**Kick-off: hose-fed facade-cleaning drone**

Contractors who wash facades and solar panels want to stop sending people up on ropes. They need a battery multirotor that carries a pressure-washing jet, with water coming up a hose from a pump on the ground. They fly and mend their own fleets, so crews must be able to change blades, bearings and damaged structure with hand tools. We expect 100 machines a year, as a middle-priced professional tool.

**Work**
- Lift 11.3 kg of hose and water; stay under the 25 kg take-off limit.
- Deliver 14 L/min at 276 bar as a flat fan, whose angle the crew sets on the ground.
- Bring the nozzle at least 300 mm ahead of the rotor blades.
- Fly 40 minutes on a charge.
- Show the pilot a live view from 75° below level to 20° above, and sense the wall from 3 to 12 m ahead.
- Let the pilot cut the rotors at once from the ground.

**Size and surroundings**
- Work in a gap 1.3 m wide.
- Stow in a van bay 700 x 520 x 500 mm. The spray pipe may come off, and once the hose is disconnected this takes no tools.
- IP56; detergent and drifting spray every day.
- Survive a 3 g landing on all feet, with the hose's weight on the ground.

**Must fit**
- The fleet's packs: 44.4 V, 32 Ah, 118 x 205 x 88 mm, 5.1 kg, on AS150U plugs.
- Hose union M14 x 1.5 with a 60° cone; 1/4 inch quick-plug nozzles.

**Maker**
We are a small-series machining and assembly shop. Tooling money covers a couple of small moulds, no large ones, and we aren't set up to cut carbon-fibre laminate.

## Design

**What the hose and the jet ask for**

The aircraft may weigh 13.7 kg if it is to lift 11.3 kg within 25 kg. I aim for 12.5 kg with the battery, so take-off is 23.8 kg, or 233 N.

At 276 bar water leaves at √(2 × 27.6 MPa / 1000 kg/m³) = 235 m/s. At 0.233 kg/s the recoil is 55 N, and I design the spray pipe for 110 N. The rotors must then give √(233² + 55²) = 240 N, or 60 N each from four.

**Four rotors in a 1.3 m gap**

Six rotors would spread the load. With the same disc area they would be 416 mm across, and with 106 mm between tips their narrowest width is 1.32 m. They also need two more folding arms. Four 510 mm propellers, with motors 630 mm apart across and 616 mm fore and aft, are 1.14 m wide. The price is that a failed rotor brings the aircraft down. A parachute for it would be about 3 m across and couldn't open in the gap, so the manual must demand fenced-off, empty ground wherever a failed rotor or the pilot's stop could drop it.

I expect 105 N from each propeller at 6,900 rpm for 2.8 N m. Hover at full mass takes 58 N, so 1.56 N m at about 5,150 rpm. The motor gives 1.8 N m continuously and 3 N m at peak. At 200 rpm/V, 2.8 N m draws about 59 A, against a 65 A motor and an 80 A controller. No gearing is needed.

**The battery sets the arm levels**

The pack slides in from behind, on 6 mm rails, under 2.5 mm pads with 0.5 mm of play. That makes a 97 mm bay. The front arms stand on its floor and the rear arms on the deck above, 100 mm higher.

Arms on one level would meet when folded, since each reaches past the body's middle. On two levels they pass. Front motors stand and rear motors hang, which brings the propellers to 321 and 319 mm above the ground.

**A hinge that thrust can't open**

Arms that fold upwards would put 105 N × 0.292 m = 31 N m on their latch. Folded downwards, the front pair would strike the ground: they reach 333 mm from a hinge 270 mm up. I fold them sideways through 123° about upright 6 mm pins. The bending then goes into a broad stop face, held shut by the hinge pin on one side and a catch pin on the other, at about 1 kN each (31 N m over a 15 mm lever, shared).

A hand lever drops the catch pin behind a 6° wedge, shallow enough to lock at any friction above 0.105 and to take up wear; whether soapy faces keep that is to be tested. A spring gives 4 N at the lever's tip, and a sliding safety catch must be drawn back 4 mm before the lever lifts. Hinge block and lever are milled 6061 and the sleeve is 7075. The pins are hardened 420 stainless.

**Getting the jet past the blades**

A telescopic pipe needs a sliding seal at 276 bar. I slide the whole 1,030 mm lance through two hangers instead, by 700 mm. The nozzle then leads the front blades by 352 mm. The lance also turns 180° to set the fan.

The 316 water tube is 12 mm outside and 7 inside. Its hoop stress is 27.6 × (36 + 12.25)/(36 − 12.25) = 56 MPa at the bore, and about 68 MPa under the coupler's thread.

A wing screw closes the slit front hanger. At 1.5 N m an M5 thread pulls about 1.5 kN. If half is lost bending the jaws, friction of 0.15 on two sides still holds 225 N, twice the design recoil. The hose hangs from the rear hanger, so the lance carries only part of the stretch between there and its inlet.

The hose's 111 N, 55 mm behind the middle, pulls the tail down with 6.1 N m. The recoil, 130 mm below the rotors, pushes the nose down with 7.2 N m. With the body level these two nearly cancel; leaning into the recoil shifts this balance. The drawn-out lance, about 0.8 kg with its centre 0.4 m ahead, adds 3 N m nose-down, which the rotors must trim. The hose also hangs 37 mm to one side, for 4.1 N m of roll. With the jet off, the rear rotor on that side then needs about 64 N, or 1.7 N m. That is too near the motor's continuous 1.8 on an estimated propeller: its heat must be measured, and the anchor moved inward if it runs hot.

**Motors that can be rebuilt**

A complete bought motor would save assembly time, but I want worn bearings to be replaceable on their own. I buy the stator and magnet ring and turn the base, bell and shaft. Two sealed 8 x 19 x 6 bearings sit against shoulders that take thrust either way, for standing and hanging motors. A shim under the end cap sets the play.

Crews have no press, so an expanding puller and a hand-turned M5 draw bolt must come with each aircraft; they aren't in the model yet. At its tightest, 0.028 mm, the upper seat presses on its bearing with about 14 MPa. Over 358 mm² and at a friction of 0.15 that takes 0.8 kN to shift. The lower seat is tighter: the stator, 0.03 mm tight on the stem, squeezes half of it to about 47 MPa, and the thicker foot holds the rest at about 20 MPa. That takes 0.15 × 179 mm² × (47 + 20) = 1.8 kN, and the bolt gives 3 kN at 3 N m.

Each blade swings on an 8 mm boss supported at both ends. I estimate its pull at 1.8 kN at top speed, or 17 MPa over about 107 mm² beside the eye and perhaps 60 MPa at the eye's edge; this needs a spin test.

**Processes for 100 machines**

- Eight blades per aircraft make 400 of each hand a year. Their twisted section repays two small moulds, in PA6-GF30.
- Decks and arm tubes are carbon laminate, bought in ready cut. Most panels are routed from phenolic laminate, with tabs in the decks' slots; the fixed walls are bedded on the lower deck in sealant that a knife can cut. Legs, skids, crossbar and boom are tubes of phenolic laminate.
- The canopy is vacuum-formed ABS over a raised tool, so its walls lean 7° or more.
- Pod shells, tees and brackets are sintered PA12, where hollow shapes cost no tooling.
- Hinge bodies, motor bodies and leg sockets are milled or turned aluminium, shaped to be reached from few sides.

**Legs**

A 3 g landing puts 12.5 × 29.4 / 4 = 92 N on each foot, 95 mm outboard of its socket. Untied, the 16/13 mm leg would see 8.8 N m, or 39 MPa. The skid sees more: each foot's middle is 123 mm beyond its leg, which makes 11.3 N m, or 50 MPa. A crossbar between the skids takes the spreading force.

**Power, leads and the stop**

The pack feeds a power module with fuse and switch, then a distribution board. No one can reach the body between turning propellers, so the stop button is in the pilot's hand. Its receiver opens the switch to the drives; the avionics stay on.

Each arm's leads run inside the tube and through a 14 x 20 mm way in the hinge, which passes their plug. A loose twist in the tube gives the length that folding draws out.

I buy the radar, camera module, gimbal motor, flight controller, radio, satellite receiver and quick coupler. The camera weighs about 40 g. Even 10 mm out of balance it needs 0.004 N m, against 0.015 from its motor.

**Assembly and repair**

The lower deck takes sockets, hangers, front hinge blocks and posts first, then the landing gear. Walls, middle deck, rear blocks and top deck follow. Finished arms are pinned on and plugged in through windows in the top deck, then the canopy closes. Propellers go on after the motors' directions are checked.

A blade change means two bolts and one plate. An arm change means four canopy screws, the hinge pin, the lead seals and the arm's plugs.

**Check against the brief**

- Payload 11.3 kg: met on thrust, 420 N against 240 N needed; propeller thrust to be tested.
- Take-off under 25 kg: expected at 23.8 kg; to be weighed, as the 12.5 kg is only an aim.
- Jet: the 2.2 x 0.8 mm slit is sized for 14 L/min at 276 bar; to be tested. Fan angle: met, 180°.
- Nozzle lead: met, 352 mm.
- 40 minutes: missed at full load. The pack holds 1,420 Wh and hover takes 4 × 840 W at the shafts, so under 25 minutes. Without the hose, 1,280 W at the shafts makes 40 minutes possible if losses and reserve take no more than 40%. A second pack would make it 28.9 kg: will the buyer accept landings for fresh packs?
- View: met. The camera turns 90° down and 25° up. Leaning about 14° into the recoil leaves its axis 11° above level; the 160° lens takes in the other 9°. Straight above the lance it would have the pipe across the middle of its downward picture, so it hangs 28 mm aside on a tongue of the lower deck. At 75° below level its lens is 26.5 mm above the lance's axis. The 16 mm boom's near edge then lies atan(28 / 26.5) − asin(8 / 38.6) = 35° aside, or 33° off the middle of the picture. Nearer level the lance closes on the middle but doesn't cross it. Wall sensing: the radar is rated for 2 to 16 m; with blades turning at both sides of its beam, this is to be tested. It is blind closer in, where the pilot relies on the camera.
- Remote stop: provided, to be tested.
- 1.3 m gap: the aircraft fits, at 1.14 m over the blades. That leaves 80 mm a side, and whether it can hold its place that closely is to be tested.
- Van bay: met, about 630 x 460 x 442 mm with blades folded and lance out, by hand.
- IP56: to be tested. Canopy notches and wire ways are the likely leaks. Daily detergent: not shown; the ABS canopy, seals and anodised aluminium must be soaked in what crews use.
- 3 g landing: to be tested.
- Packs: met, with 1 mm a side between the hinge blocks and 0.5 mm above. Hose and nozzles: met, by an M14 x 1.5 inlet with a 60° cone and a 1/4 inch quick coupler.
- Repair with hand tools: met for blades, whole arms and legs, and for the body's fixed walls. Tabs hold these between the decks, so they come out once the decks above are unbolted and a knife has cut their sealant; stiffness and IP56 with this sealant are to be tested. For bearings the puller and draw bolt have force enough, 3 kN against 1.8 kN, but are to be tried on the seats. Price: not costed; parts and hours for 100 a year must be added up before release.

At full thrust an arm tube sees 105 × 250 / 614 mm³ = 43 MPa. In phenolic laminate, with a modulus near 7 GPa, it would bend about 10 mm, which may be too soft for steady control. The arm tubes and decks are therefore carbon; at about 60 GPa a tube bends 1.2 mm. Legs, skids, crossbar and boom stay phenolic: they don't hold the rotors steady, and a carbon boom would rub on its aluminium hangers. Wet carbon corrodes aluminium, so epoxy parts the two in the arm sleeves, and 0.05 mm polyester film, too thin to draw, everywhere else. Carbon decks can also shade the stop's receiver, so its range must be tested on them from below.

design.py (build123d, millimetres) builds the pieces and their assembly, and ends with product, the parts list, where each made piece names the folder of its shop programs. Its other words: bodies: what moves as one, the first standing still; joins: how the copies of a body hold; joints: a tree, each at 0 in the pose drawn; stops: copies that meet at the end of a range; springs: their two ends; cables: drawn only; order: each copy with the way it comes from, and how far; show: about six seconds of the product at work; yearly: how many are made in a year; spec: the ratings, loads, sizes and flows of such a product; drives: what moves each axis; tools: tool points with their payload; balances: it walks, flies, swims or balances. Part 1 of 4:

FILE: design.py
"""Hose-fed facade-cleaning quadcopter. The nose points to -y."""

from functools import cache
from math import acos, asin, atan2, cos, degrees, hypot, radians, sin, sqrt, tan

from build123d import *


# ---------------------------------------------------------------- standard sizes
PITCH = {2: 0.4, 2.5: 0.45, 3: 0.5, 4: 0.7, 5: 0.8}
CLEAR = {2: 2.4, 2.5: 2.9, 3: 3.4, 4: 4.5, 5: 5.5}
CAP_HEAD = {2: (3.8, 2, 1.5), 3: (5.5, 3, 2.5), 4: (7, 4, 3), 5: (8.5, 5, 4)}  # ISO 4762: across, high, key
BUTTON_HEAD = {2.5: (4.7, 1.4, 1.5), 3: (5.7, 1.65, 2), 4: (7.6, 2.2, 2.5), 5: (9.5, 2.75, 3)}  # ISO 7380: across, high, key
WASHER_M4 = (4.3, 9, 0.8)  # ISO 7089
DOWEL_D, SMALL_DOWEL_D, DOWEL_GRIP = 4, 3, 0.02  # ISO 2338
INSERT_D, INSERT_L = 4, 4  # heat-set insert M3
CLINCH_HOLE, CLINCH_SHANK, CLINCH_D, CLINCH_H = 4.2, 0.9, 6.3, 1.5  # self-clinching nut M3
EDGE = 0.3  # chamfer on small turned pieces
SQUEEZE = 0.7  # foam seals are drawn free, so far into what presses them
SEAL_HOLE, SEAL_PLUG_L = 3.6, 2  # holes that a rubber plug shuts
POINT = tan(radians(31))  # height of a 118 degree drill point over its radius
UP = (Align.CENTER, Align.CENTER, Align.MIN)
DOWN = (Align.CENTER, Align.CENTER, Align.MAX)
FLIP = Rot(180, 0, 0)

# ---------------------------------------------------------------- layout
ARM_ANGLE = 42  # from the x axis
ROOT_X, ROOT_Y = 77, 94  # where an arm leaves its corner panel
ARM_REACH = 320  # from there to the motor
FRONT_Z, REAR_Z = 270, 370
CORNERS = [(1, -1), (-1, -1), (1, 1), (-1, 1)]  # front right, front left, rear right, rear left
SIDES = (1, -1)
ARM_COS, ARM_SIN = cos(radians(ARM_ANGLE)), sin(radians(ARM_ANGLE))

# ---------------------------------------------------------------- body
BODY_Y = 110
CORNER_HALF = (BODY_Y - ROOT_Y) / ARM_COS
BODY_X = ROOT_X + CORNER_HALF * ARM_SIN
BLOCK_H = 32
DECK, TOP_DECK, PANEL = 3, 2, 2
FLOOR_Z = FRONT_Z - BLOCK_H / 2  # top of the lower deck
BELLY_Z = FLOOR_Z - DECK
SHELF_Z = REAR_Z - BLOCK_H / 2  # top of the middle deck
CEILING_Z = SHELF_Z - DECK
TOP_Z = SHELF_Z + BLOCK_H  # underside of the top deck
BAY_H = CEILING_Z - FLOOR_Z
DECK_LIP, TOP_INSET = 2.5, 3
SLOT_W, TAB_H, RELIEF_D = 2.2, 2.8, 2.2
TAB_W, TAB_LEAD_IN = 12, 0.7
NOSE_HALF, SIDE_HALF, CORNER_PANEL_HALF, DOOR_HALF = 62, 77.5, 20.3, 61
NOSE_TAB_X, SIDE_TABS_Y = 32, (-64, 0, 64)
POST_AF, POST_D, POST_EDGE, POST_THREAD, DECK_THREAD, STUD_L = 8, 9.4, 0.9, 12, 8.5, 12  # hexagon bar
BAR_L, BAR_W, BAR_H, BAR_THREAD = 80, 8, 12, 7
BAR_DECK_X, BAR_PANEL_X, BAR_PANEL_DROP = 22, 34, 9
BAR_Y = BODY_Y - PANEL - BAR_W / 2
DOOR_DROP, DOOR_WINDOW, DOOR_WINDOW_Z = 14, (34, 22), 318
DOOR_PAD, DOOR_PAD_Z = (90, 50, 4), 310  # the battery squeezes it to 3
TONGUE_X, TONGUE_Y = 22, 120
BATTERY, BATTERY_LEAD_D = (118, 205, 88), 6.5
GRIP, GRIP_Z, GRIP_LIP = (80, 28, 18), 6, (6, 16)  # the pocket for the fingers, and the lip that they hook behind
RAIL_W, RAIL_H, RAIL_Y, RAIL_RAMP = 12, 6, (-95, 107), (18, 1)  # a ramp lifts the battery from the sill
RAIL_X, RAIL_SCREWS_Y, RAIL_BORE_L = 42, (-80, 0, 80), INSERT_L + 0.2
BATTERY_Y = -(BODY_Y - PANEL - BAR_W) + BATTERY[1] / 2
PAD, PAD_Y = (90, 24, 2.5), 78  # bumpers 0.5 over the battery
RISER_S = -16  # the front arms' wires rise here
LEAD_HOLE, BELLY_LEAD_X, COAX_HOLE, SMALL_GROMMET_D = (48, -102.5), 42, (74, 40), 8
TOP_WINDOW, TOP_WINDOW_Y = (114, 40), 60  # fingers reach the board's plugs through these

# ---------------------------------------------------------------- canopy
CANOPY_Z, CANOPY_OUT, CANOPY_WALL, CANOPY_R = 346, 8.5, 1.7, 4
CANOPY_LEAN, CORNER_LEAN = 7, 11.5
KNEE_Z, CHEEK_Z, CHEEK_Y = 396, 392, 74
BROW = (51, 101, 406.5)
RIDGE = (83, 0, 429.5)
TAPE, TAPE_S, FILLER_S, LEVER_NOTCH = (10, 2), 2, -4.5, -31  # foam tape shuts the notches round the rear hinge blocks
PLUG_NOTCH, PLUG_NOTCH_Z, PLUG_SEAL_T, DOOR_NOTCH = 34, 373, 6, 132
CANOPY_SCREW_Y, CANOPY_SCREW_Z, SEAL_WASHER = 28, 361, (3, 7, 1)
CANOPY_RAIL_L, CANOPY_RAIL_H, CANOPY_RAIL_X, CANOPY_RAIL_SCREW = 72, 13, 81, (85, 14)  # the screws' heads lie inside the side panels
GASKET_W, GASKET_CORNER_W = 4.9, 4.1  # the canopy squeezes it by 29%
RADAR_LEAD_D, RADAR_NOTCH_D = 3.5, 7
HEIGHT, GNSS_Y = 442, 96
CAP_TOP_D, CAP_FOOT_D, CAP_BORE, CAP_HOLE, CAP_FOOT_Z, CAP_GLUE = 28, 31, 24, 27.4, 394, 0.28
CAP_FLANGE_D, CAP_FLANGE_T, CAP_FLANGE_Z = 35, 1.6, KNEE_Z + 0.5  # the flange ends on the canopy's knee
GNSS_D, GNSS_H, GNSS_SCREW_X, GNSS_HOLE, GNSS_GLAND = 20, 45, 7, 7, 5

# ---------------------------------------------------------------- arm hinge: x along the arm from the corner panel, y toward the pin
ARM_D, ARM_BORE = 25, 22
NECK = 15  # half width of block and sleeve
FACE_S = 28  # stop face
PIN = (FACE_S, 20)
PIN_D, PIN_HEAD_D, PIN_HEAD_H, PIN_SLOT = 6, 9, 3, 1.5
BUSH_D, BUSH_FLANGE_D, BUSH_FLANGE, BUSH_L = 8, 10, 1, 7
PIN_PLAY, PIN_RELIEF, PIN_LEAD_IN, PIN_THREAD = 0.04, (0.8, 0.2), 0.5, 9
DISC, DISC_CONE = (6.2, 12.5, 0.7), 0.15  # DIN 2093 A, half flat: 450 N on the bushes' flanges hold a folded arm with 0.9 N m
CLIP_GROOVE, CLIP_D, CLIP_T = 5, 11, 0.7  # DIN 6799
FOLD = 123
FORK_R, FORK_PLAY, FORK_DEPTH, FORK_START, WING_S = 7, 0.2, 6.5, 9.5, (9.5, 18.5)
KNUCKLE_R, KNUCKLE_H = 6, 16
KNUCKLE_TOP = KNUCKLE_H / 2 + BUSH_FLANGE
BLOCK_BOLTS, BLOCK_DOWELS, BLOCK_DOWEL_L = [(-7, -10.5), (-7, 10.5), (-30, 16)], [(-1.5, 10.8), (-23, 13.5)], 10
BLOCK_INNER_X, BLOCK_TAIL_Y = 60, 56
BLOCK_ROUND, BLOCK_ROUND_S = 8, 2
WIRE_WAY, WIRE_WAY_H, SLEEVE_WAY, WAY_EDGE = 14, 20, 19, 1  # an XT60 plug passes
ARM_WIRES = [(4, 2.1, 1), (4, -2.1, 1), (2.5, 0, -2.4)]  # diameter, aside, above
LEAD_SEAL_T, LEAD_SEAL_GRIP, LEAD_SEAL_S = 6, 0.6, -6
SLEEVE_END, TUBE_START, SLEEVE_BORE = 70, 36, ARM_D + 0.05
KEY_S, KEY_PAD, KEY_HOLE = 63, 17, 4.05  # a screw through sleeve and tube sets the motor upright
LUG_H, LUG_REACH = 12, 23.5
PINCH = (63, -19.5)
SLIT, SLIT_SAW_D, SLIT_END = 1.2, 40, (62, -31)
PIVOT, CATCH_S, PIVOT_BORE = (18, -21.5), 43, PIN_D + 0.03
LEVER_PIN_HEAD = (8, 1.2)
WEDGE, WEDGE_DRAW, HOOK_REACH = 6, 0.04, 25  # the hook's face locks itself, and draws the sleeve onto the block
LEVER_S, LEVER_H, LEVER_ROOT_H, LEVER_STEP, LEVER_GAP = (2, 108), 18, 22, 49, LUG_H + 0.4
LEVER_BACK, LEVER_WEB, LEVER_RIB, LEVER_FRONT = -29, -26.5, -25, -16.5
UNLOCK = 16
SPRING_S, SPRING_D, SPRING_WIRE, SPRING_COILS, SPRING_FREE = 7, 7.5, 1.1, 7, 20.5  # 33 N, or 4 N at the lever's tip
SPRING_FLOOR, SPRING_SEAT, SPRING_POCKET = -11.5, 0.8, 8
SPRING_FITTED = SPRING_FLOOR - LEVER_WEB + SPRING_SEAT
LIP_END, LIP_T, LIP_LEAD_IN = 73.5, 2.5, 1.3  # the safety catch slides under this lip of the sleeve
SAFETY_S, SAFETY_PIN, SAFETY_STROKE, SAFETY_PLAY = (70.5, 101), (89, -22.5), 4, 0.3
SAFETY_NOSE, SAFETY_RAMP, SAFETY_FRONT, SAFETY_GRIP = (-19, -16.2), 2.2, -18.7, (5, 21)  # the nose leaves the wedge 2 mm to find its seat
SAFETY_BORE, SAFETY_FLOOR, SAFETY_SPRING = 4.5, 75.5, (4, 0.5, 9, 15)  # the spring's outside, wire, coils and free length
SAFETY_FITTED = SAFETY_PIN[0] - SMALL_DOWEL_D / 2 - SAFETY_FLOOR

# ---------------------------------------------------------------- pod: origin on the motor's axis at the tube's level, x outward
POD_NOSE_R, POD_NOSE_ANGLE = 41, 32
POD_FLANK = [(6, 33, 30), (-18, 30, 20), (-46, 20, 20)]
POD_MOUTH, POD_HALF, TUBE_END = -81, 20, -42
POD_KEEL, POD_CHAMFER = -14, 9
FIN_TIP, FIN_ROOT, FIN_PITCH, FIN_GAP, FIN_FIRST, FIN_COUNT = -9.5, -6, 5, 2.5, -27.5, 12
PLINTH, PLINTH_X, PLINTH_Z = (32, 20, 3), 5, -12
FLANK_GROOVE_Y, FLANK_GROOVE_Z = 14, -7
SADDLE_END_R = 5
CLAMP_END, CLAMP_R, CLAMP_BLEND = -63, 17, 2.6
PEG_X, PEG_Z, PEG_L = -72, 10.8, 6  # a dowel keys the pod to its tube
DRAIN_X = -34  # base and shell each have a drain; the one that faces the sky is plugged
ESC, ESC_X, ESC_PLAY, ESC_FLOOR = (52, 27, 12), -1, 0.3, -4
MOTOR_Z, MOTOR_SPACER_D = 12, 6  # the motor stands on metal spacers, just clear of the shell
SHELL_TOP, SHELL_SKIRT, SHELL_SLOPE, SHELL_WALL, SHELL_NOSE_TOP = MOTOR_Z - 0.2, 6.5, 4, 2.5, 30
BARREL_R, RIB_R, RIB_W, RIB_PITCH, RIB_FIRST, RIB_COUNT = 16, 17.2, 2, 4, -62, 7
CLAMP_GAP, CLAMP_SEAT = 0.6, 7
POD_SCREWS = [(x, y) for x in (-76, -67) for y in (-16.3, 16.3)]
MOTOR_SCREWS = [(x, y) for x in (-12.5, 12.5) for y in (-19, 19)]
MOTOR_SCREW_SEAT, MOTOR_SCREW_SINK = -4, 6
PHASE_X, PHASE_PLUG, PHASE_PINS, PHASE_PLAY = -19, (20, 8), (3.5, 6, 8), 0.4  # the motor's plug enters the speed controller as the motor is set down
LENS_ANGLE, LENS_H, LENS_T = 29, 5, 2.5
LAMP, LAMP_X, LAMP_PAD = (7, 20, 1), 32, (-1.5, 8)

# ---------------------------------------------------------------- motor and propeller, heights as for the pod
FLANGE_D, FLANGE_TOP, PILOT_D, PILOT_H = 56, 16, 24, 1
STEM_D, STEM_TOP, STEM_BORE, STEM_SEAT_D = 24, 36.5, 17, 27
BEARING, BEARING_RINGS, BEARING_GRIP = (8, 19, 6), (11.5, 12), 0.012  # 698 in an N7 seat
BEARINGS_Z = (15.5, STEM_TOP - BEARING[2])
STATOR_D, STATOR_Z, WINDING_D, WINDING_END, STATOR_TEETH = 53, (18.5, 36.5), (30, 49), 2, 24
RING_D, RING_BORE, RING_Z, POLES = 60, 54, (17, 37), 28
BELL_D, BELL_Z, BELL_RIM, BELL_TOP_D, BELL_ROOF = 62, (34, 43), 41.3, 46, 40.5
BELL_BOSS_D = 26
VENT_D, VENT_Z, VENTS = 3, 38.9, 24
SHAFT_SEAT_D, SHAFT_HEAD_D, SHAFT_HEAD_H, SHAFT_THREAD = 10, 12, 1.5, 9
SHIM, SPACER_D, SPACER_H = (8.1, 11, 0.5), 11.4, 1.5  # a solid shim under the shaft's end cap carries the thrust, and is picked to take up the end play
SHAFT_END = BEARINGS_Z[0] - SHIM[2]
HUB_L, HUB_W, HUB_T, HUB_PLATE_W, HUB_PLATE_T = 54, 25, 3, 18, 2.5
HUB_RECESS = (SHAFT_HEAD_D + 0.1, SHAFT_HEAD_H + 0.3)
BLADE_PIVOT, TANG_R, TANG_T, TANG_L = 17, 12, 8, 12  # a blade's pull of 1.8 kN at top speed is 17 MPa beside its eye, and 60 at the eye's edge
TANG_WEB, TANG_RIM, TANG_RAMP, EYE_D = 4, 2.5, 3, 14  # the root is cored out between its eye and its rim
WASHER_D, WASHER_T, BOSS_D = 18, 1, 8
BLADE_BORE, HUB_PLATE_BORE = BOSS_D + 0.15, BOSS_D + 0.05
BOSS_H = TANG_T + 2 * WASHER_T + HUB_PLATE_T - 0.5  # the bosses end inside the plate, which shares their load; the bolts set the blades' friction
BRIDGE, BRIDGE_R, HUB_SCREW_Y = (9, HUB_W, 5.5), 2, 9
HUB_TOP = BELL_Z[1] + HUB_T
BLADE_Z = HUB_TOP + WASHER_T + TANG_T / 2
HUB_PLATE_Z = BLADE_Z + TANG_T / 2 + WASHER_T
PROPELLER_D = 510
BLADE_L = PROPELLER_D / 2 - BLADE_PIVOT
TOP_RPM = 6900  # 105 N of thrust for 2.8 N m
BLADE_ROWS = [  # from the bolt, leading edge, trailing edge, thickness, pitch angle, edge land, camber
    (TANG_L, TANG_R, -TANG_R, TANG_WEB, 0, TANG_WEB, 0),
    (20, 12.5, -15, 4.2, 7, 2.6, 0.2),
    (32, 14, -23, 4.4, 17, 1.2, 0.9),
    (48, 15.5, -29.5, 4.4, 22, 0.9, 1.6),
    (73, 15.5, -28.5, 4.2, 21, 0.9, 1.8),
    (108, 14.5, -24, 3.7, 17.5, 0.9, 1.5),
    (148, 13, -19, 3.1, 14.5, 0.9, 1.2),
    (188, 11, -14.5, 2.5, 12, 0.9, 0.9),
    (223, 9.5, -10.5, 2, 10.5, 0.9, 0.6),
    (BLADE_L, 7.5, -9, 1.7, 10, 0.9, 0.5),
]
BLADE_HEADING = [60, 120, -22, 22]  # of each propeller, from the x axis
BRIDGE_CORNER = (BRIDGE[0] / 2 - BRIDGE_R - BLADE_PIVOT, BRIDGE[1] / 2 - BRIDGE_R)
BLADE_FOLD = degrees(atan2(BRIDGE_CORNER[1], BRIDGE_CORNER[0]) - asin((TANG_R + BRIDGE_R) / hypot(*BRIDGE_CORNER)))

# ---------------------------------------------------------------- landing gear
GEAR_D, GEAR_BORE = 16, 13
SKID_X, SKID_Z, SKID_L = 187, 18, 390
FOOT_L, FOOT_END = 78, 200
SPLAY, LEG_Y, LEG_L = 22, 38, 270
TEE_D, TEE_L, TEE_BRANCH, TEE_FLOOR, TEE_BOLT, TEE_SEAT, TEE_NUT = 22, 32, 28, 10, 20, 10.5, 10
SOCKET_X = SKID_X - (FLOOR_Z - SKID_Z) * tan(radians(SPLAY))
SOCKET_DEPTH = TEE_FLOOR + LEG_L - (FLOOR_Z - SKID_Z) / cos(radians(SPLAY))
SOCKET_W, SOCKET_TOP, SOCKET_OUT, SOCKET_IN, SOCKET_BOLT = 22, 32, 11.5, 14, 18
SOCKET_HEEL, SOCKET_TOE, SOCKET_TOE_H = -27, 21, 6
SOCKET_SCREWS = [(-21, -5.5), (-21, 5.5), (16.5, 0)]
SOCKET_BORE, SOCKET_THREAD, SOCKET_NOTCH_H = GEAR_D + 0.1, 26.5, 34

# ---------------------------------------------------------------- radar, camera, avionics
RADAR, RADAR_Z, RADAR_PLATE, RADAR_SCREWS = (54, 64, 16), 296, (74, 68, 2.5), (64, 56)
CAMERA_X, CAMERA_Y, CAMERA_Z = -28, -136, 232  # aside, so that the lance doesn't cross the middle of the picture
CAMERA, CAMERA_R, CAMERA_FRONT, CAMERA_BACK, CAMERA_WALL = (54, 40), 17, 13, 13, 2
DOME_H = 9
TILT_UP, TILT_DOWN = 25, 90
FORK_T, FORK_BEND, FORK_IN, FORK_Y, FORK_EYE = 2, 2, 27.5, (-120, -92), 9
FORK_SCREWS = [(x, y) for x in (-15, 15) for y in (-115, -99)]  # from the camera's middle
FORK_HOLES = [(CAMERA_X + x, y) for x, y in FORK_SCREWS]
FORK_PAD_T = 1.5
FORK_TOP = BELLY_Z - FORK_PAD_T
GIMBAL_D, GIMBAL_HALF, GIMBAL_SCREW, GIMBAL_BORE, FORK_WAY = 18, 5, 6, 4, 6
CAMERA_PIN_L, CAMERA_PIN_SEAT = 10, DOWEL_D - 0.03
MODULE, MODULE_LENS = (19, 14), (14, 12)
WHIP, WHIP_D, WHIP_L = (71, 73), 8, 108
BOARD, BOARD_T, BOARD_LIFT, BOARD_SCREWS, BOARD_SPACER_D = (120, 88), 2.6, 5, (110, 24), 7
BOARD_Z = SHELF_Z + BOARD_LIFT
OUTLET, OUTLET_BODY, OUTLET_PITCH = (44, 25), (15.5, 30, 8.5), 7.2  # XT60
SIGNAL_PORT_X, RADAR_PORT_X, GIMBAL_PORT_X, RADIO_PORT_X, FEED_PAD = 29, -16.5, 16.5, 20.5, (8, 34)  # JST GH
AVIONICS_PORT = (-25, 21)  # JST PH
POWER, POWER_Y, POWER_SCREWS = (44, 50, 20), 87, (54, 30)
PLUG, PLUG_PITCH, PLUG_GRIP = (30, 14), 14, 0.04  # AS150U
RECEIVER, RECEIVER_AT = (34, 18, 9), (34, 93)
PILOT, PILOT_PAD, PILOT_PADS = (46, 72, 16), (12, 12, 3), (30, 56)
RTK, RADIO, UNIT_X, UNIT_SCREW_Y, UNIT_PORT_X, UNIT_PORT_Z = (36, 56, 13), (40, 60, 15), 52, 22, 10, 7
RTK_PORTS, RADIO_PORTS, JACK_L = ([(10, -1), (10, 1)], [(-8, -1), (-8, 1)]), ([(-10, -1), (10, -1), (-13, 1)], [(-2, 1), (10, 1)]), 6

# ---------------------------------------------------------------- lance
LANCE_Z, NOZZLE_Y, SWIVEL = 190, -216, 180
LANCE_L = 1030
WATER_D, WATER_BORE, TUBE_EDGE, BOOM_D = 12, 7, 0.7, 16
HANGER_T, HANGERS_Y, HANGER_TOP, HANGER_R, HANGER_SCREW_X = 16, (-44, 55), 26, 14, 19
HANGER_WINDOW, HANGER_WINDOW_Y, JAW_X, JAW_Z, JAW_SLIT, JAW_SCREW = (18, 32), 36, 8, -34, 2, -27
HANGER_BORE, GUIDE_BORE = BOOM_D + 0.1, BOOM_D + 0.2
WING_X, WING_TOP = -32, -4
BRACKET_SCREWS = [(-27, -9), (-27, -18)]
BRACKET_X, BRACKET_T, BRACKET_EYE_X = -50, 5, -65
ROD_D, ROD_END, ROD_SEAT, ROD_THREAD, ROD_PLAIN, KNOB_X = 8, -81, -10, 18, 5, -72
ROD_WAY, ROD_NECK_D, ROD_NECK_W, LOCK_SEAT, LOCK_L = ROD_D + 0.5, 6, 6, JAW_SCREW + 10, 8
STOP_RING_D, STOP_RING_L, RING_EDGE, RING_SCREW_L, RING_SCREW_HOLE = 25, 13, 0.6, 6, 3.2
INLET_L, INLET_SOCKET, INLET_D, INLET_FLATS, INLET_THREAD = 38, 14, 15.8, (13, 15), (14, 1.5, 12)  # M14 x 1.5 hose union; it passes through the hangers
BOOM_Y = (HANGERS_Y[0] - HANGER_T / 2 - STOP_RING_L, NOZZLE_Y + LANCE_L - INLET_L)
STROKE = BOOM_Y[1] - STOP_RING_L - HANGERS_Y[1] - HANGER_T // 2
COUPLER_Y, COUPLER_L, COUPLER_THREAD, COUPLER_FLOOR = -164, 38, 12, 18
WATER_Y = (COUPLER_Y - COUPLER_THREAD, BOOM_Y[1] + INLET_SOCKET)
SEAL_BORE, SEAL_CORD, SEAL_SQUEEZED = 8, 2, 1.6
PLUG_D, NOZZLE_STEM_D, NOZZLE_BORE, NOZZLE_MOUTH = 11.8, 10, 6, 5  # 1/4 inch quick plug
JET_L, JET_NOSE, JET_BORE, JET_PLAY = 8, 3, 3, 0.06  # the water presses the hardened jet on its seat
FAN_SLOT, ORIFICE = 2, (2.2, 0.8)  # a V slot cuts the bore's cone in a slit of 1.1 mm2: a flat fan of 14 L/min at 27.6 MPa
NOZZLE_START = COUPLER_Y - COUPLER_FLOOR - SEAL_SQUEEZED
NOZZLE_L = NOZZLE_START - NOZZLE_Y - 1
COLLAR_AF, COLLAR_L = 20.5, 12
ANCHOR_T, ANCHOR_DROP, ANCHOR_EYE = 2, 27, 13


# ================================================================ helpers
def outline(corners):
    """A flat face from its corners: (x, y), or (x, y, radius) where one is rounded."""
    wire = Wire.make_polygon([(c[0], c[1], 0) for c in corners])
    face = Face(wire)
    for c in corners:
        if len(c) > 2 and c[2]:
            face = face.fillet_2d(c[2], [face.vertices().sort_by_distance((c[0], c[1], 0))[0]])
    return face if face.normal_at().Z > 0 else -face


def spun(profile):
    """The solid that a profile of (radius, height) makes about z."""
    return Solid.revolve(Plane.XZ * outline(profile), 360, Axis.Z)


def ring_profile(bore, outside, z0, z1, edge=0.0):
    r, big = bore / 2, outside / 2
    if not edge:
        return [(r, z0), (big, z0), (big, z1), (r, z1)]
    return [(r, z0), (big - edge, z0), (big, z0 + edge), (big, z1 - edge), (big - edge, z1), (r, z1)]


class Drilled(BasePartObject):
    """A blind hole down from each location, with the drill's point."""

    def __init__(self, d, depth):
        super().__init__(spun([(0, 0), (d / 2, 0), (d / 2, -depth), (0, -depth - POINT * d / 2)]), mode=Mode.SUBTRACT)


def core_depth(d, depth):
    """How deep the core hole of a blind thread is drilled."""
    return depth + 3 * PITCH[d]


class Tapped(BasePartObject):
    """A blind thread down from each location, over its core hole."""

    def __init__(self, d, depth):
        r, floor = (d - PITCH[d]) / 2, -core_depth(d, depth)
        super().__init__(spun([(0, 0), (d / 2, 0), (d / 2, -depth), (r, -depth), (r, floor), (0, floor - POINT * r)]), mode=Mode.SUBTRACT)


def facing(origin, way, x_dir=None):
    """A place whose z axis points that way."""
    return Plane(origin, x_dir=x_dir, z_dir=way).location


def from_above(points, z):
    return [Pos(x, y, z) for x, y in points]


def from_below(points, z):
    return [Pos(x, y, z) * FLIP for x, y in points]


def hexagon(across_flats):
    return outline([(across_flats / sqrt(3) * cos(radians(a)), across_flats / sqrt(3) * sin(radians(a))) for a in range(0, 360, 60)])


def mirrored(half):
    """A right half, from front to back, with its left half."""
    return half + [(-p[0], *p[1:]) for p in reversed(half)]


def both(points):
    """Points with their mirror images in x and in y."""
    return [(sx * x, sy * y) for x, y in points for sx, sy in CORNERS]


def along_arm(s, t):
    """Distances from the middle planes of a point that is s along an arm and t toward its pin."""
    return ROOT_X + s * ARM_COS + t * ARM_SIN, ROOT_Y + s * ARM_SIN - t * ARM_COS


def on_arm(x, y):
    return (x - ROOT_X) * ARM_COS + (y - ROOT_Y) * ARM_SIN, (x - ROOT_X) * ARM_SIN - (y - ROOT_Y) * ARM_COS


def body_corner(out, corner_out=None):
    """The two ends of a body corner that is moved out by so much: at the nose, at the side."""
    y, x, s = BODY_Y + out, BODY_X + out, corner_out or out
    return (ROOT_X + (s - (y - ROOT_Y) * ARM_SIN) / ARM_COS, y), (x, ROOT_Y + (s - (x - ROOT_X) * ARM_COS) / ARM_SIN)


def octagon(out, radius=3, corner_out=None):
    (x0, y0), (x1, y1) = body_corner(out, corner_out)
    return mirrored([(x0, -y0, radius), (x1, -y1, radius), (x1, y1, radius), (x0, y0, radius)])


# ================================================================ decks and panels
FRAME_BOLTS = both([along_arm(*p) for p in BLOCK_BOLTS])
CORNER_LEG_W = CORNER_PANEL_HALF - NECK - 0.1
CORNER_LEG_T = CORNER_PANEL_HALF - CORNER_LEG_W / 2


def corner_slots(sy, places, width):
    """Slots under a pair of corner panels: x, y, direction, width of the tab."""
    return [(sx * x, sy * y, sx * sy * (ARM_ANGLE - 90), width) for sx in SIDES for x, y in (along_arm(-PANEL / 2, t) for t in places)]


WALL_SLOTS = [(sx * NOSE_TAB_X, PANEL / 2 - BODY_Y, 0, TAB_W) for sx in SIDES]
WALL_SLOTS += [(sx * (BODY_X - PANEL / 2), y, 90, TAB_W) for sx in SIDES for y in SIDE_TABS_Y] + corner_slots(1, [0], TAB_W)
LOWER_SLOTS = WALL_SLOTS + corner_slots(-1, [-CORNER_LEG_T, CORNER_LEG_T], CORNER_LEG_W)
MIDDLE_SLOTS = WALL_SLOTS + corner_slots(-1, [0], TAB_W) + [(sx * NOSE_TAB_X, BODY_Y - PANEL / 2, 0, TAB_W) for sx in SIDES]
SOCKET_HOLES = [(sx * (SOCKET_X + x), sy * LEG_Y + y) for sx, sy in CORNERS for x, y in SOCKET_SCREWS]
HANGER_HOLES = [(sx * HANGER_SCREW_X, y) for y in HANGERS_Y for sx in SIDES]
RAIL_HOLES = [(sx * RAIL_X, y) for sx in SIDES for y in RAIL_SCREWS_Y]
BOARD_HOLES = both([(BOARD_SCREWS[0] / 2, BOARD_SCREWS[1] / 2)])
POWER_HOLES = [(x, POWER_Y + y) for x, y in both([(POWER_SCREWS[0] / 2, POWER_SCREWS[1] / 2)])]
CANOPY_RAIL_HOLES = both([CANOPY_RAIL_SCREW])
UNIT_HOLES = both([(UNIT_X, UNIT_SCREW_Y)])
GNSS_HOLES = both([(GNSS_SCREW_X, GNSS_Y)])
RISERS = [(sx * along_arm(RISER_S, 0)[0], -along_arm(RISER_S, 0)[1], -sx * ARM_ANGLE) for sx in SIDES]
FRAME_DOWELS = both([along_arm(*p) for p in BLOCK_DOWELS])
FRONT_DOWELS, REAR_DOWELS = [p for p in FRAME_DOWELS if p[1] < 0], [p for p in FRAME_DOWELS if p[1] > 0]
COAX_HOLES = [(sx * COAX_HOLE[0], COAX_HOLE[1]) for sx in SIDES]
BELLY_LEAD_HOLE = (BELLY_LEAD_X, LEAD_HOLE[1])
WHIPS = [(sx * WHIP[0], WHIP[1]) for sx in SIDES]
LOWER_HOLES = {
    CLEAR[4]: FRAME_BOLTS + SOCKET_HOLES + HANGER_HOLES,
    CLEAR[3]: RAIL_HOLES + FORK_HOLES + [(sx * BAR_DECK_X, BAR_Y) for sx in SIDES],
    SMALL_DOWEL_D + 0.1: FRONT_DOWELS,
    6.2: WHIPS,
    SMALL_GROMMET_D: [BELLY_LEAD_HOLE],
}
MIDDLE_HOLES = {
    CLEAR[4]: FRAME_BOLTS,
    CLEAR[3]: BOARD_HOLES + POWER_HOLES + CANOPY_RAIL_HOLES + [(sx * BAR_DECK_X, -BAR_Y) for sx in SIDES],
    SMALL_GROMMET_D: [LEAD_HOLE] + COAX_HOLES,
    SMALL_DOWEL_D + 0.1: REAR_DOWELS,
}
TOP_HOLES = {CLEAR[4]: FRAME_BOLTS, CLEAR[3]: UNIT_HOLES, CLEAR[2.5]: GNSS_HOLES, GNSS_HOLE: [(0, sy * GNSS_Y) for sy in SIDES]}


def plate(corners, holes=None, slots=(), reliefs=()):
    """The face of a routed plate: holes by diameter, slots for tabs, and reliefs for the cutter in sharp corners."""
    with BuildSketch() as sketch:
        add(outline(corners))
        for d, places in (holes or {}).items():
            with Locations(*places):
                Circle(d / 2, mode=Mode.SUBTRACT)
        for x, y, angle, width in slots:
            with Locations((x, y)):
                SlotCenterToCenter(width + 0.2, SLOT_W, rotation=angle, mode=Mode.SUBTRACT)
        if reliefs:
            with Locations(*reliefs):
                Circle(RELIEF_D / 2, mode=Mode.SUBTRACT)
    return sketch.sketch


def make_lower_deck():
    (x0, y0), (x1, y1) = body_corner(DECK_LIP)
    ear_x, ear_y, sill = SOCKET_X + SOCKET_TOE + 1, LEG_Y + SOCKET_W / 2 + 1, BODY_Y - PANEL
    left, right = CAMERA_X - TONGUE_X, CAMERA_X + TONGUE_X
    tongue = [(left, -y0, 3.2), (left, -TONGUE_Y, 4), (right, -TONGUE_Y, 4), (right, -y0, 3.2)]  # carries the camera
    half = [(x0, -y0, 3), (x1, -y1, 3), (x1, -ear_y, 3.2), (ear_x, -ear_y, 4), (ear_x, ear_y, 4),
            (x1, ear_y, 3.2), (x1, y1, 3), (x0 + (y0 - sill) * tan(radians(ARM_ANGLE)), sill, 3)]
    with BuildPart() as deck:
        extrude(plate(mirrored(half) + tongue, LOWER_HOLES, LOWER_SLOTS), DECK)
        with BuildSketch():
            with Locations(*both([(SOCKET_X + DECK / 2 * tan(radians(SPLAY)), LEG_Y)])):
                SlotCenterToCenter(2.4, GEAR_D + 0.8)
        extrude(amount=DECK, mode=Mode.SUBTRACT)
    return deck.part


def tab_lead_in(width):
    """The flared mouth of a slot, from z = 0 up."""
    mouth, throat = (SlotCenterToCenter(width + 0.2, SLOT_W + 2 * flare, mode=Mode.PRIVATE).face().outer_wire() for flare in (TAB_LEAD_IN, 0))
    return Solid.make_loft([mouth, Pos(0, 0, TAB_LEAD_IN) * throat], ruled=True)


def make_middle_deck():
    lead_ins = [Pos(x, y) * Rot(0, 0, angle) * tab_lead_in(width) for x, y, angle, width in MIDDLE_SLOTS]
    with BuildPart() as deck:
        extrude(plate(octagon(DECK_LIP), MIDDLE_HOLES, MIDDLE_SLOTS), DECK)
        add(lead_ins, mode=Mode.SUBTRACT)
        with BuildSketch():
            with Locations(*[Pos(x, y) * Rot(0, 0, angle) for x, y, angle in RISERS]):
                SlotOverall(WIRE_WAY_H, WIRE_WAY)
        extrude(amount=DECK, mode=Mode.SUBTRACT)
        with Locations((0, -BODY_Y - DECK_LIP)):
            Hole(RADAR_NOTCH_D / 2)  # way for the radar's lead
    return deck.part


def make_top_deck():
    with BuildPart() as deck:
        extrude(plate(octagon(-TOP_INSET), TOP_HOLES), TOP_DECK)
        with BuildSketch():
            with Locations(*[(0, sy * TOP_WINDOW_Y) for sy in SIDES]):
                RectangleRounded(*TOP_WINDOW, 6)
        extrude(amount=TOP_DECK, mode=Mode.SUBTRACT)
    return deck.part


def tabs(places, y, way):
    """Corners of chamfered tabs along an edge at height y, in the order of places; way is 1 for tabs that point up."""
    side = [(TAB_W / 2, 0), (TAB_W / 2, TAB_H - TAB_LEAD_IN), (TAB_W / 2 - TAB_LEAD_IN, TAB_H)]
    return [(x + way * along, y + way * up) for x in places for along, up in mirrored(side)]


def tab_reliefs(places, heights):
    return [(x + side * (TAB_W + RELIEF_D) / 2, y) for x in places for side in SIDES for y in heights]


def wall_corners(half, places, bottom=None):
    """A panel between two decks, standing on y = 0."""
    bottom = tabs(places, 0, -1) if bottom is None else bottom
    return [(-half, 0), *bottom, (half, 0), (half, BAY_H), *tabs(places[::-1], BAY_H, 1), (-half, BAY_H)]


RADAR_NUTS = [(x, RADAR_Z - FLOOR_Z + y) for x, y in both([(RADAR_SCREWS[0] / 2, RADAR_SCREWS[1] / 2)])]
FRONT_PANEL_HOLES = [(sx * BAR_PANEL_X, BAY_H - BAR_PANEL_DROP) for sx in SIDES]
DOOR_HOLES = [(sx * BAR_PANEL_X, -DECK - BAR_PANEL_DROP) for sx in SIDES]


def make_front_panel():
    with BuildPart() as panel:
        extrude(plate(wall_corners(NOSE_HALF, (-NOSE_TAB_X, NOSE_TAB_X)), {CLINCH_HOLE: RADAR_NUTS, CLEAR[3]: FRONT_PANEL_HOLES}), PANEL)
    return panel.part


def side_panel_face():
    half = SOCKET_W / 2 + 0.3
    notch = lambda y: [(y - half, 0), (y - half, SOCKET_NOTCH_H, 1.2), (y + half, SOCKET_NOTCH_H, 1.2), (y + half, 0)]
    first, second, third = (tabs([y], 0, -1) for y in SIDE_TABS_Y)
    corners = wall_corners(SIDE_HALF, SIDE_TABS_Y, first + notch(-LEG_Y) + second + notch(LEG_Y) + third)
    return plate(corners, reliefs=tab_reliefs(SIDE_TABS_Y, (0, BAY_H)))


def make_right_panel():
    with BuildPart() as panel:
        extrude(side_panel_face(), PANEL)
    return panel.part


def make_left_panel():
    return make_right_panel()


def make_front_corner():
    half, inner = CORNER_PANEL_HALF, CORNER_PANEL_HALF - CORNER_LEG_W
    corners = [(-half, -TAB_H), (-inner, -TAB_H), (-inner, BLOCK_H), (inner, BLOCK_H), (inner, -TAB_H), (half, -TAB_H), (half, BAY_H), *tabs([0], BAY_H, 1), (-half, BAY_H)]
    reliefs = tab_reliefs([0], [BAY_H]) + [(side * (inner - RELIEF_D / 2), BLOCK_H) for side in SIDES]
    with BuildPart() as panel:
        extrude(plate(corners, reliefs=reliefs), PANEL)
    return panel.part


def make_rear_corner():
    with BuildPart() as panel:
        extrude(plate(wall_corners(CORNER_PANEL_HALF, [0]), reliefs=tab_reliefs([0], (0, BAY_H))), PANEL)
    return panel.part


def make_door():
    places, low = (NOSE_TAB_X, -NOSE_TAB_X), -DECK - DOOR_DROP
    corners = [(-DOOR_HALF, low, 6), (DOOR_HALF, low, 6), (DOOR_HALF, BAY_H), *tabs(places, BAY_H, 1), (-DOOR_HALF, BAY_H)]
    with BuildPart() as door:
        extrude(plate(corners, {CLEAR[3]: DOOR_HOLES}, reliefs=tab_reliefs(places, [BAY_H])), PANEL)
        with BuildSketch():
            with Locations((0, DOOR_WINDOW_Z - FLOOR_Z)):
                RectangleRounded(*DOOR_WINDOW, 5)
        extrude(amount=PANEL, mode=Mode.SUBTRACT)
    return door.part


def hex_bar(length):
    with BuildPart() as bar:
        extrude(hexagon(POST_AF), length)
        add(spun(ring_profile(0, POST_D, 0, length, POST_EDGE)), mode=Mode.INTERSECT)
    return bar.part


def make_post(length):
    bar = hex_bar(length)
    with BuildPart() as post:
        add(bar)
        with Locations(Pos(0, 0, length), Rot(180, 0, 0)):
            Tapped(4, POST_THREAD)
    return post.part


def make_long_post():
    return make_post(BAY_H)


def make_short_post():
    return make_post(BAY_H - BLOCK_H)


STUD = [(0, -STUD_L), (1.5, -STUD_L), (2, 0.5 - STUD_L), (2, 0), (0, 0)]


def make_deck_spacer():  # its stud holds the middle deck down on a post
    bar = hex_bar(BLOCK_H)
    with BuildPart() as spacer:
        add(bar)
        add(spun(STUD))
        with Locations((0, 0, BLOCK_H)):
            Tapped(4, POST_THREAD)
    return spacer.part


def make_board_spacer():
    with BuildPart() as spacer:
        add(spun(ring_profile(CLEAR[3], BOARD_SPACER_D, 0, BOARD_LIFT, EDGE)))
    return spacer.part


def make_panel_bar():
    with BuildPart() as bar:
        Box(BAR_L, BAR_W, BAR_H, align=DOWN)
        with Locations(*[(sx * BAR_DECK_X, 0) for sx in SIDES]):
            Tapped(3, BAR_THREAD)
        with Locations(*[facing((sx * BAR_PANEL_X, 0, -BAR_PANEL_DROP), (0, 1, 0)) for sx in SIDES]):
            Hole(3 / 2)
    return bar.part


def make_battery_rail():
    """Lies on its side: x runs aft, y up."""
    (front, back), (ramp, toe) = RAIL_Y, RAIL_RAMP
    with BuildPart() as rail:
        extrude(outline([(front, 0), (back, 0), (back, toe), (back - ramp, RAIL_H, 20), (front, RAIL_H, 2)]), RAIL_W)
        with Locations(*[facing((y, 0, RAIL_W / 2), (0, -1, 0)) for y in RAIL_SCREWS_Y]):
            Drilled(INSERT_D, RAIL_BORE_L)
    return rail.part


def make_pad(size):
    with BuildPart() as pad:
        with BuildSketch():
            RectangleRounded(size[0], size[1], 3)
        extrude(amount=size[2])
    return pad.part


def make_battery_pad():
    return make_pad(PAD)


def make_door_pad():
    """Clamps the battery and shuts the door's window; the plug is pushed through the slit between the two leads' holes."""
    with BuildPart() as pad:
        with BuildSketch():
            RectangleRounded(DOOR_PAD[0], DOOR_PAD[1], 3)
            with Locations((0, DOOR_WINDOW_Z - DOOR_PAD_Z)):
                Rectangle(PLUG[0], 0.3, mode=Mode.SUBTRACT)
                with GridLocations(PLUG_PITCH, 1, 2, 1):
                    Circle(BATTERY_LEAD_D / 2, mode=Mode.SUBTRACT)
        extrude(amount=DOOR_PAD[2])
    return pad.part


def make_damping_pad():
    return make_pad(PILOT_PAD)


# ================================================================ canopy
def canopy_facets():
    """A point and the outward normal of each facet of the rear right quarter."""
    lean, corner = radians(CANOPY_LEAN), radians(CORNER_LEAN)
    inward = lambda z: CANOPY_OUT - (z - CANOPY_Z) * tan(lean)
    brow, ridge, across, along = Vector(BROW), Vector(RIDGE), Vector(1, 0, 0), Vector(0, 1, 0)
    nose_knee, side_knee = Vector(0, BODY_Y + inward(KNEE_Z), KNEE_Z), Vector(BODY_X + inward(KNEE_Z), 0, KNEE_Z)
    cheek = Vector(BODY_X + inward(CHEEK_Z), CHEEK_Y, CHEEK_Z)
    return [
        (nose_knee, Vector(0, cos(lean), sin(lean))),
        (side_knee, Vector(cos(lean), 0, sin(lean))),
        (Vector(*along_arm(CANOPY_OUT, 0), CANOPY_Z), Vector(ARM_COS * cos(corner), ARM_SIN * cos(corner), sin(corner))),
        (brow, (brow - nose_knee).cross(across).normalized()),
        (ridge, (ridge - brow).cross(across).normalized()),
        (ridge, along.cross(ridge - side_knee).normalized()),
        (brow, (ridge - brow).cross(cheek - brow).normalized()),
    ]


@cache
def canopy_body(inside=0.0, below=0.0):
    """The faceted body with rounded edges, so far inside the canopy's skin; it reaches so far below the rim."""
    planes = {}
    for point, normal in canopy_facets():
        for sx, sy in CORNERS:
            way = Vector(sx * normal.X, sy * normal.Y, normal.Z)
            planes[round(way.X, 4), round(way.Y, 4), round(way.Z, 4)] = Plane(Vector(sx * point.X, sy * point.Y, point.Z) - way * CANOPY_R, z_dir=way)
    with BuildPart() as body:
        with Locations((0, 0, CANOPY_Z - 40)):
            Box(300, 300, 160, align=UP)
        for plane in planes.values():
            split(bisect_by=plane, keep=Keep.BOTTOM)
        offset(amount=CANOPY_R - inside)
        split(bisect_by=Plane.XY.offset(CANOPY_Z - below))
    return body.part


def canopy_screw_place(sx, y, inside=0.0):
    lean = radians(CANOPY_LEAN)
    way = Vector(sx * cos(lean), 0, sin(lean))
    return facing(Vector(sx * (BODY_X + CANOPY_OUT - (CANOPY_SCREW_Z - CANOPY_Z) * tan(lean)), y, CANOPY_SCREW_Z) - way * inside, way)


def arm_notch(sx, t0, t1):
    return [(sx * x, y) for x, y in (along_arm(s, t) for s, t in ((-16, t0), (20, t0), (20, t1), (-16, t1)))]


def tail_notch(width):
    return mirrored([(width / 2, BODY_Y - 6), (width / 2, BODY_Y + 20)])


TAPE_GAP = TAPE[1] - SQUEEZE
CANOPY_NOTCHES = [*[(arm_notch(sx, -NECK - TAPE_GAP, NECK + TAPE_GAP), TOP_Z + TAPE_GAP) for sx in SIDES], *[(arm_notch(sx, LEVER_NOTCH, -5), TOP_Z - SQUEEZE) for sx in SIDES],
                  (tail_notch(DOOR_NOTCH), CEILING_Z), (tail_notch(PLUG_NOTCH), PLUG_NOTCH_Z)]


def make_canopy():
    with BuildPart() as canopy:
        add(canopy_body())
        add(canopy_body(CANOPY_WALL, 5), mode=Mode.SUBTRACT)
        for corners, top in CANOPY_NOTCHES:
            extrude(outline(corners), top, mode=Mode.SUBTRACT)
        with Locations(*[(0, sy * GNSS_Y, BROW[2]) for sy in SIDES]):
            Hole(CAP_HOLE / 2, 20)
        with Locations(*[canopy_screw_place(sx, sy * CANOPY_SCREW_Y) for sx, sy in CORNERS]):
            Hole(CLEAR[3] / 2, 5)
    return canopy.part


def make_antenna_cap():
    """Stands on the z axis at its true height; its foot follows the rear brow of the canopy."""
    flare = CAP_FOOT_D / 2 + 0.6
    with BuildPart() as cap:
        add(spun([(0, CAP_FOOT_Z), (flare, CAP_FOOT_Z), (CAP_FOOT_D / 2, BROW[2] + 6, 20), (CAP_TOP_D / 2, HEIGHT, 2.5), (0, HEIGHT)]))
        with BuildPart():  # the foot's flange
            add(spun(ring_profile(0, CAP_FLANGE_D, CAP_FLANGE_Z, HEIGHT)))
            add(Pos(0, -GNSS_Y) * canopy_body(-CAP_FLANGE_T), mode=Mode.INTERSECT)
        add(Pos(0, -GNSS_Y) * canopy_body(-CAP_GLUE), mode=Mode.SUBTRACT)
        add(spun(ring_profile(0, CAP_HOLE - 0.4, CAP_FOOT_Z, BROW[2] + 10, 0.5)))
        add(spun([(0, CAP_FOOT_Z), (CAP_BORE / 2, CAP_FOOT_Z), (CAP_BORE / 2, HEIGHT - 2, 1), (0, HEIGHT - 2)]), mode=Mode.SUBTRACT)
    return cap.part


def make_canopy_rail():
    """Stands on the middle deck, at its true distance from the middle."""
    outer = lambda z: BODY_X + CANOPY_OUT - CANOPY_WALL / cos(radians(CANOPY_LEAN)) - (SHELF_Z + z - CANOPY_Z) * tan(radians(CANOPY_LEAN))
    section = [(CANOPY_RAIL_X, 0), (outer(0), 0), (outer(CANOPY_RAIL_H), CANOPY_RAIL_H, 2), (CANOPY_RAIL_X, CANOPY_RAIL_H, 2)]
    with BuildPart() as rail:
        extrude(Plane.XZ * outline(section), CANOPY_RAIL_L / 2, both=True)
        with Locations(*[Pos(0, 0, -SHELF_Z) * canopy_screw_place(1, sy * CANOPY_SCREW_Y, CANOPY_WALL) for sy in SIDES]):
            Hole(INSERT_D / 2, 8)
        with Locations(*[(CANOPY_RAIL_SCREW[0], sy * CANOPY_RAIL_SCREW[1]) for sy in SIDES]):
            Hole(2.3 / 2, 9)
    return rail.part


def make_canopy_gasket():
    with BuildPart() as gasket:
        with BuildSketch():
            add(outline(octagon(DECK_LIP + GASKET_W, 7, DECK_LIP + GASKET_CORNER_W)))
            add(outline(octagon(DECK_LIP)), mode=Mode.SUBTRACT)
            with Locations((0, -BODY_Y - DECK_LIP)):
                Circle(RADAR_NOTCH_D / 2)
                Circle(RADAR_LEAD_D / 2, mode=Mode.SUBTRACT)
                Rectangle(0.3, RADAR_NOTCH_D, align=(Align.CENTER, Align.MIN), mode=Mode.SUBTRACT)  # the lead slips in here
        extrude(amount=DECK)
    return gasket.part


FILLER_T, FILLER_TOP = -LEVER_NOTCH - TAPE_GAP, BLOCK_H / 2 - TAPE[1]  # its side and its top, from the arm's axis

def make_notch_filler():  # fills the canopy's notch behind a rear lever
    with BuildPart() as filler:
        extrude(outline([(-NECK, -BLOCK_H / 2), (-NECK, FILLER_TOP), (-FILLER_T, FILLER_TOP), (-FILLER_T, -BLOCK_H / 2)]), TAPE[0] / 2, both=True)
    return filler.part


def make_plug_seal():  # fills the canopy's notch round the battery plug
    with BuildPart() as seal:
        with BuildSketch():
            Rectangle(PLUG_NOTCH + 2 * SQUEEZE, PLUG_NOTCH_Z + SQUEEZE - SHELF_Z, align=(Align.CENTER, Align.MIN))
            with Locations((0, POWER[2] / 2)):
                RectangleRounded(PLUG[0] - SQUEEZE, PLUG[1] - SQUEEZE, 4, mode=Mode.SUBTRACT)
        extrude(amount=PLUG_SEAL_T)
    return seal.part


# ================================================================ arm hinge
def block_outline():
    wing_t, nose_t = PIN[1] + FORK_R, (BLOCK_INNER_X - ROOT_X + NECK * ARM_SIN) / ARM_COS
    corners = [(nose_t, -NECK, 1), (FACE_S, -NECK), (FACE_S, wing_t), (WING_S[1], wing_t, 4), (WING_S[0], NECK, 5.5), (-6, NECK, 5.5),
               (*on_arm(BLOCK_INNER_X + 10, BLOCK_TAIL_Y), 4), (*on_arm(BLOCK_INNER_X, BLOCK_TAIL_Y), 4)]
    with BuildSketch() as sketch:
        add(outline(corners))
        with Locations(PIN):
            Circle(FORK_R)
        with Locations((-WIRE_WAY - 20, 0)):
            SlotCenterToCenter(40, WIRE_WAY, mode=Mode.SUBTRACT)
    return sketch.sketch


def fork_gap():
    with BuildSketch(Plane.YZ.offset(FACE_S - FORK_DEPTH)) as sketch:
        with Locations((FORK_START + 20, FORK_PLAY / 2)):
            RectangleRounded(40, 2 * KNUCKLE_TOP + FORK_PLAY, 4.2)
    return sketch.sketch


def wire_way(s, grow=0.0):
    with BuildSketch(Plane.YZ.offset(s)) as sketch:
        SlotOverall(WIRE_WAY_H + 2 * grow, WIRE_WAY + 2 * grow, rotation=90)
    return sketch.sketch.face()


BLOCK_LUG = [(0, 1 - NECK), (0, -NECK), (PIVOT[0] - 10, -NECK, 5.5), (PIVOT[0] - 4, LEVER_WEB + 0.5, 6), (FACE_S, LEVER_WEB + 0.5), (FACE_S, 1 - NECK)]
WAY_END, DOWEL_DEPTH = -WIRE_WAY - 0.5, BLOCK_DOWEL_L - 0.5


def make_hinge_block():
    with BuildPart() as block:
        extrude(block_outline(), BLOCK_H / 2, both=True)
        with BuildSketch(Plane.YZ.offset(BLOCK_ROUND_S)):  # the two long edges beside the lever are round
            with Locations((-NECK, 0)):
                Rectangle(2 * BLOCK_ROUND, BLOCK_H + 2)
            RectangleRounded(2 * NECK, BLOCK_H, BLOCK_ROUND, mode=Mode.SUBTRACT)
        extrude(amount=FACE_S, mode=Mode.SUBTRACT)
        extrude(outline(BLOCK_LUG), LUG_H / 2, both=True)
        extrude(fork_gap(), 20, mode=Mode.SUBTRACT)
        extrude(wire_way(FACE_S), FACE_S - WAY_END, dir=(-1, 0, 0), mode=Mode.SUBTRACT)
        loft([wire_way(FACE_S - WAY_EDGE), wire_way(FACE_S, WAY_EDGE)], ruled=True, mode=Mode.SUBTRACT)
        with Locations(facing((SPRING_S, LEVER_WEB, 0), (0, -1, 0))):
            Drilled(SPRING_POCKET, SPRING_FLOOR - LEVER_WEB)
        with Locations(*BLOCK_BOLTS):
            Hole(CLEAR[4] / 2)
        with Locations(*from_above(BLOCK_DOWELS, BLOCK_H / 2), *from_below(BLOCK_DOWELS, -BLOCK_H / 2)):
            Drilled(SMALL_DOWEL_D - DOWEL_GRIP, DOWEL_DEPTH)
        with Locations(PIN):
            Hole(PIN_D / 2)
            Cylinder(PIN_HEAD_D / 2, BLOCK_H, align=UP, mode=Mode.SUBTRACT)
        with Locations((*PIN, BLOCK_H / 2)):
            Cone(PIN_HEAD_D / 2, PIN_HEAD_D / 2 + PIN_LEAD_IN, PIN_LEAD_IN, align=DOWN, mode=Mode.SUBTRACT)
        with Locations(PIVOT):
            Hole(PIVOT_BORE / 2)
    return block.part


def knuckle_outline():
    """The sleeve's lug. Its heel lies on the floor of the fork when the arm is folded."""
    turn = radians(90 - FOLD)
    heel = lambda k: (PIN[0] - FORK_DEPTH * sin(turn) + k * cos(turn), PIN[1] + FORK_DEPTH * cos(turn) + k * sin(turn))
    foot = heel((KEY_PAD - PIN[1] - FORK_DEPTH * cos(turn)) / sin(turn))
    tangent = turn + radians(90) + acos(KNUCKLE_R / FORK_DEPTH)
    crown = (PIN[0] + KNUCKLE_R * cos(tangent), PIN[1] + KNUCKLE_R * sin(tangent))
    with BuildSketch() as sketch:
        add(outline([(FACE_S, NECK - 2), (SLEEVE_END, NECK - 2), (SLEEVE_END, KEY_PAD), (*foot, 6.5), heel(0), crown, PIN]))
        with Locations(PIN):
            Circle(KNUCKLE_R)
            Polygon((0, 0), (-0.8 * KNUCKLE_R, -0.6 * KNUCKLE_R), (-KNUCKLE_R / 2, -KNUCKLE_R), (0, -KNUCKLE_R), align=None)
    return sketch.sketch


CATCH = (CATCH_S, PIVOT[1])


def hook_outline():
    """The wedge hook for the lever's catch pin, and the clamp lug with its lip for the safety catch."""
    slope, reach = tan(radians(WEDGE)), (PIN_D - PIN_PLAY) / 2 - WEDGE_DRAW
    face = lambda t: (CATCH_S - reach / cos(radians(WEDGE)) + (t - CATCH[1]) * slope, t)
    hook = [(FACE_S, -NECK - 0.5), (face(-HOOK_REACH)[0] - 2.5, -HOOK_REACH, 2), (*face(-HOOK_REACH), 0.8), (*face(-NECK), 2.6)]
    lug = [(55, -NECK, 3.2), (58.5, -LUG_REACH, 3), (LIP_END - LIP_LEAD_IN, -LUG_REACH), (LIP_END, LIP_LEAD_IN - LUG_REACH), (LIP_END, LIP_T - LUG_REACH), (SLEEVE_END, LIP_T - LUG_REACH)]
    return outline([(FACE_S, 2 - NECK), *hook, *lug, (SLEEVE_END, 2 - NECK)])


def sleeve_section():
    """Round, with the blends that run out to the lugs."""
    with BuildSketch() as sketch:
        Circle(NECK)
        Rectangle(3 * NECK, KNUCKLE_H, align=(Align.MIN, Align.CENTER))
        Rectangle(3 * NECK, LUG_H, align=(Align.MAX, Align.CENTER))
        fillet([v for v in sketch.vertices() if 5 < abs(v.X) < NECK], 6.2)
    return sketch.sketch


KEY_PLACE = facing((KEY_S, KEY_PAD, 0), (0, 1, 0))


def make_arm_sleeve():
    with BuildPart() as sleeve:
        with BuildSketch(Plane.YZ.offset(FACE_S)):
            add(sleeve_section())
            with Locations((-NECK, 0)):
                Rectangle(NECK + KEY_PAD, 3 * NECK, align=(Align.MIN, Align.CENTER), mode=Mode.INTERSECT)
        extrude(amount=SLEEVE_END - FACE_S)
        extrude(knuckle_outline(), KNUCKLE_H / 2, both=True)
        with BuildPart():  # the lugs keep their blends
            extrude(Plane.YZ.offset(FACE_S) * sleeve_section(), LIP_END - FACE_S)
            extrude(hook_outline(), NECK, both=True, mode=Mode.INTERSECT)
        r = SLEEVE_BORE / 2
        with Locations(facing((0, 0, 0), (1, 0, 0))):
            add(spun([(0, FACE_S), (SLEEVE_WAY / 2 + WAY_EDGE, FACE_S), (SLEEVE_WAY / 2, FACE_S + WAY_EDGE), (SLEEVE_WAY / 2, TUBE_START),
                      (r, TUBE_START), (r, SLEEVE_END - 0.5), (r + 0.5, SLEEVE_END), (0, SLEEVE_END)]), mode=Mode.SUBTRACT)
        with BuildSketch():
            with Locations((SLIT_END[0] + 20, SLIT_END[1])):
                SlotCenterToCenter(40, SLIT_SAW_D)
        extrude(amount=SLIT / 2, both=True, mode=Mode.SUBTRACT)
        with Locations(PIN):
            Hole(BUSH_D / 2)
        with Locations(PINCH):
            Hole(CLEAR[3] / 2)
        with Locations(KEY_PLACE):
            Hole(4 / 2, KEY_PAD)
    return sleeve.part


LEVER_PINS = [PIVOT, CATCH]
LEVER_RAMP = (LEVER_ROOT_H - LEVER_H) / 2
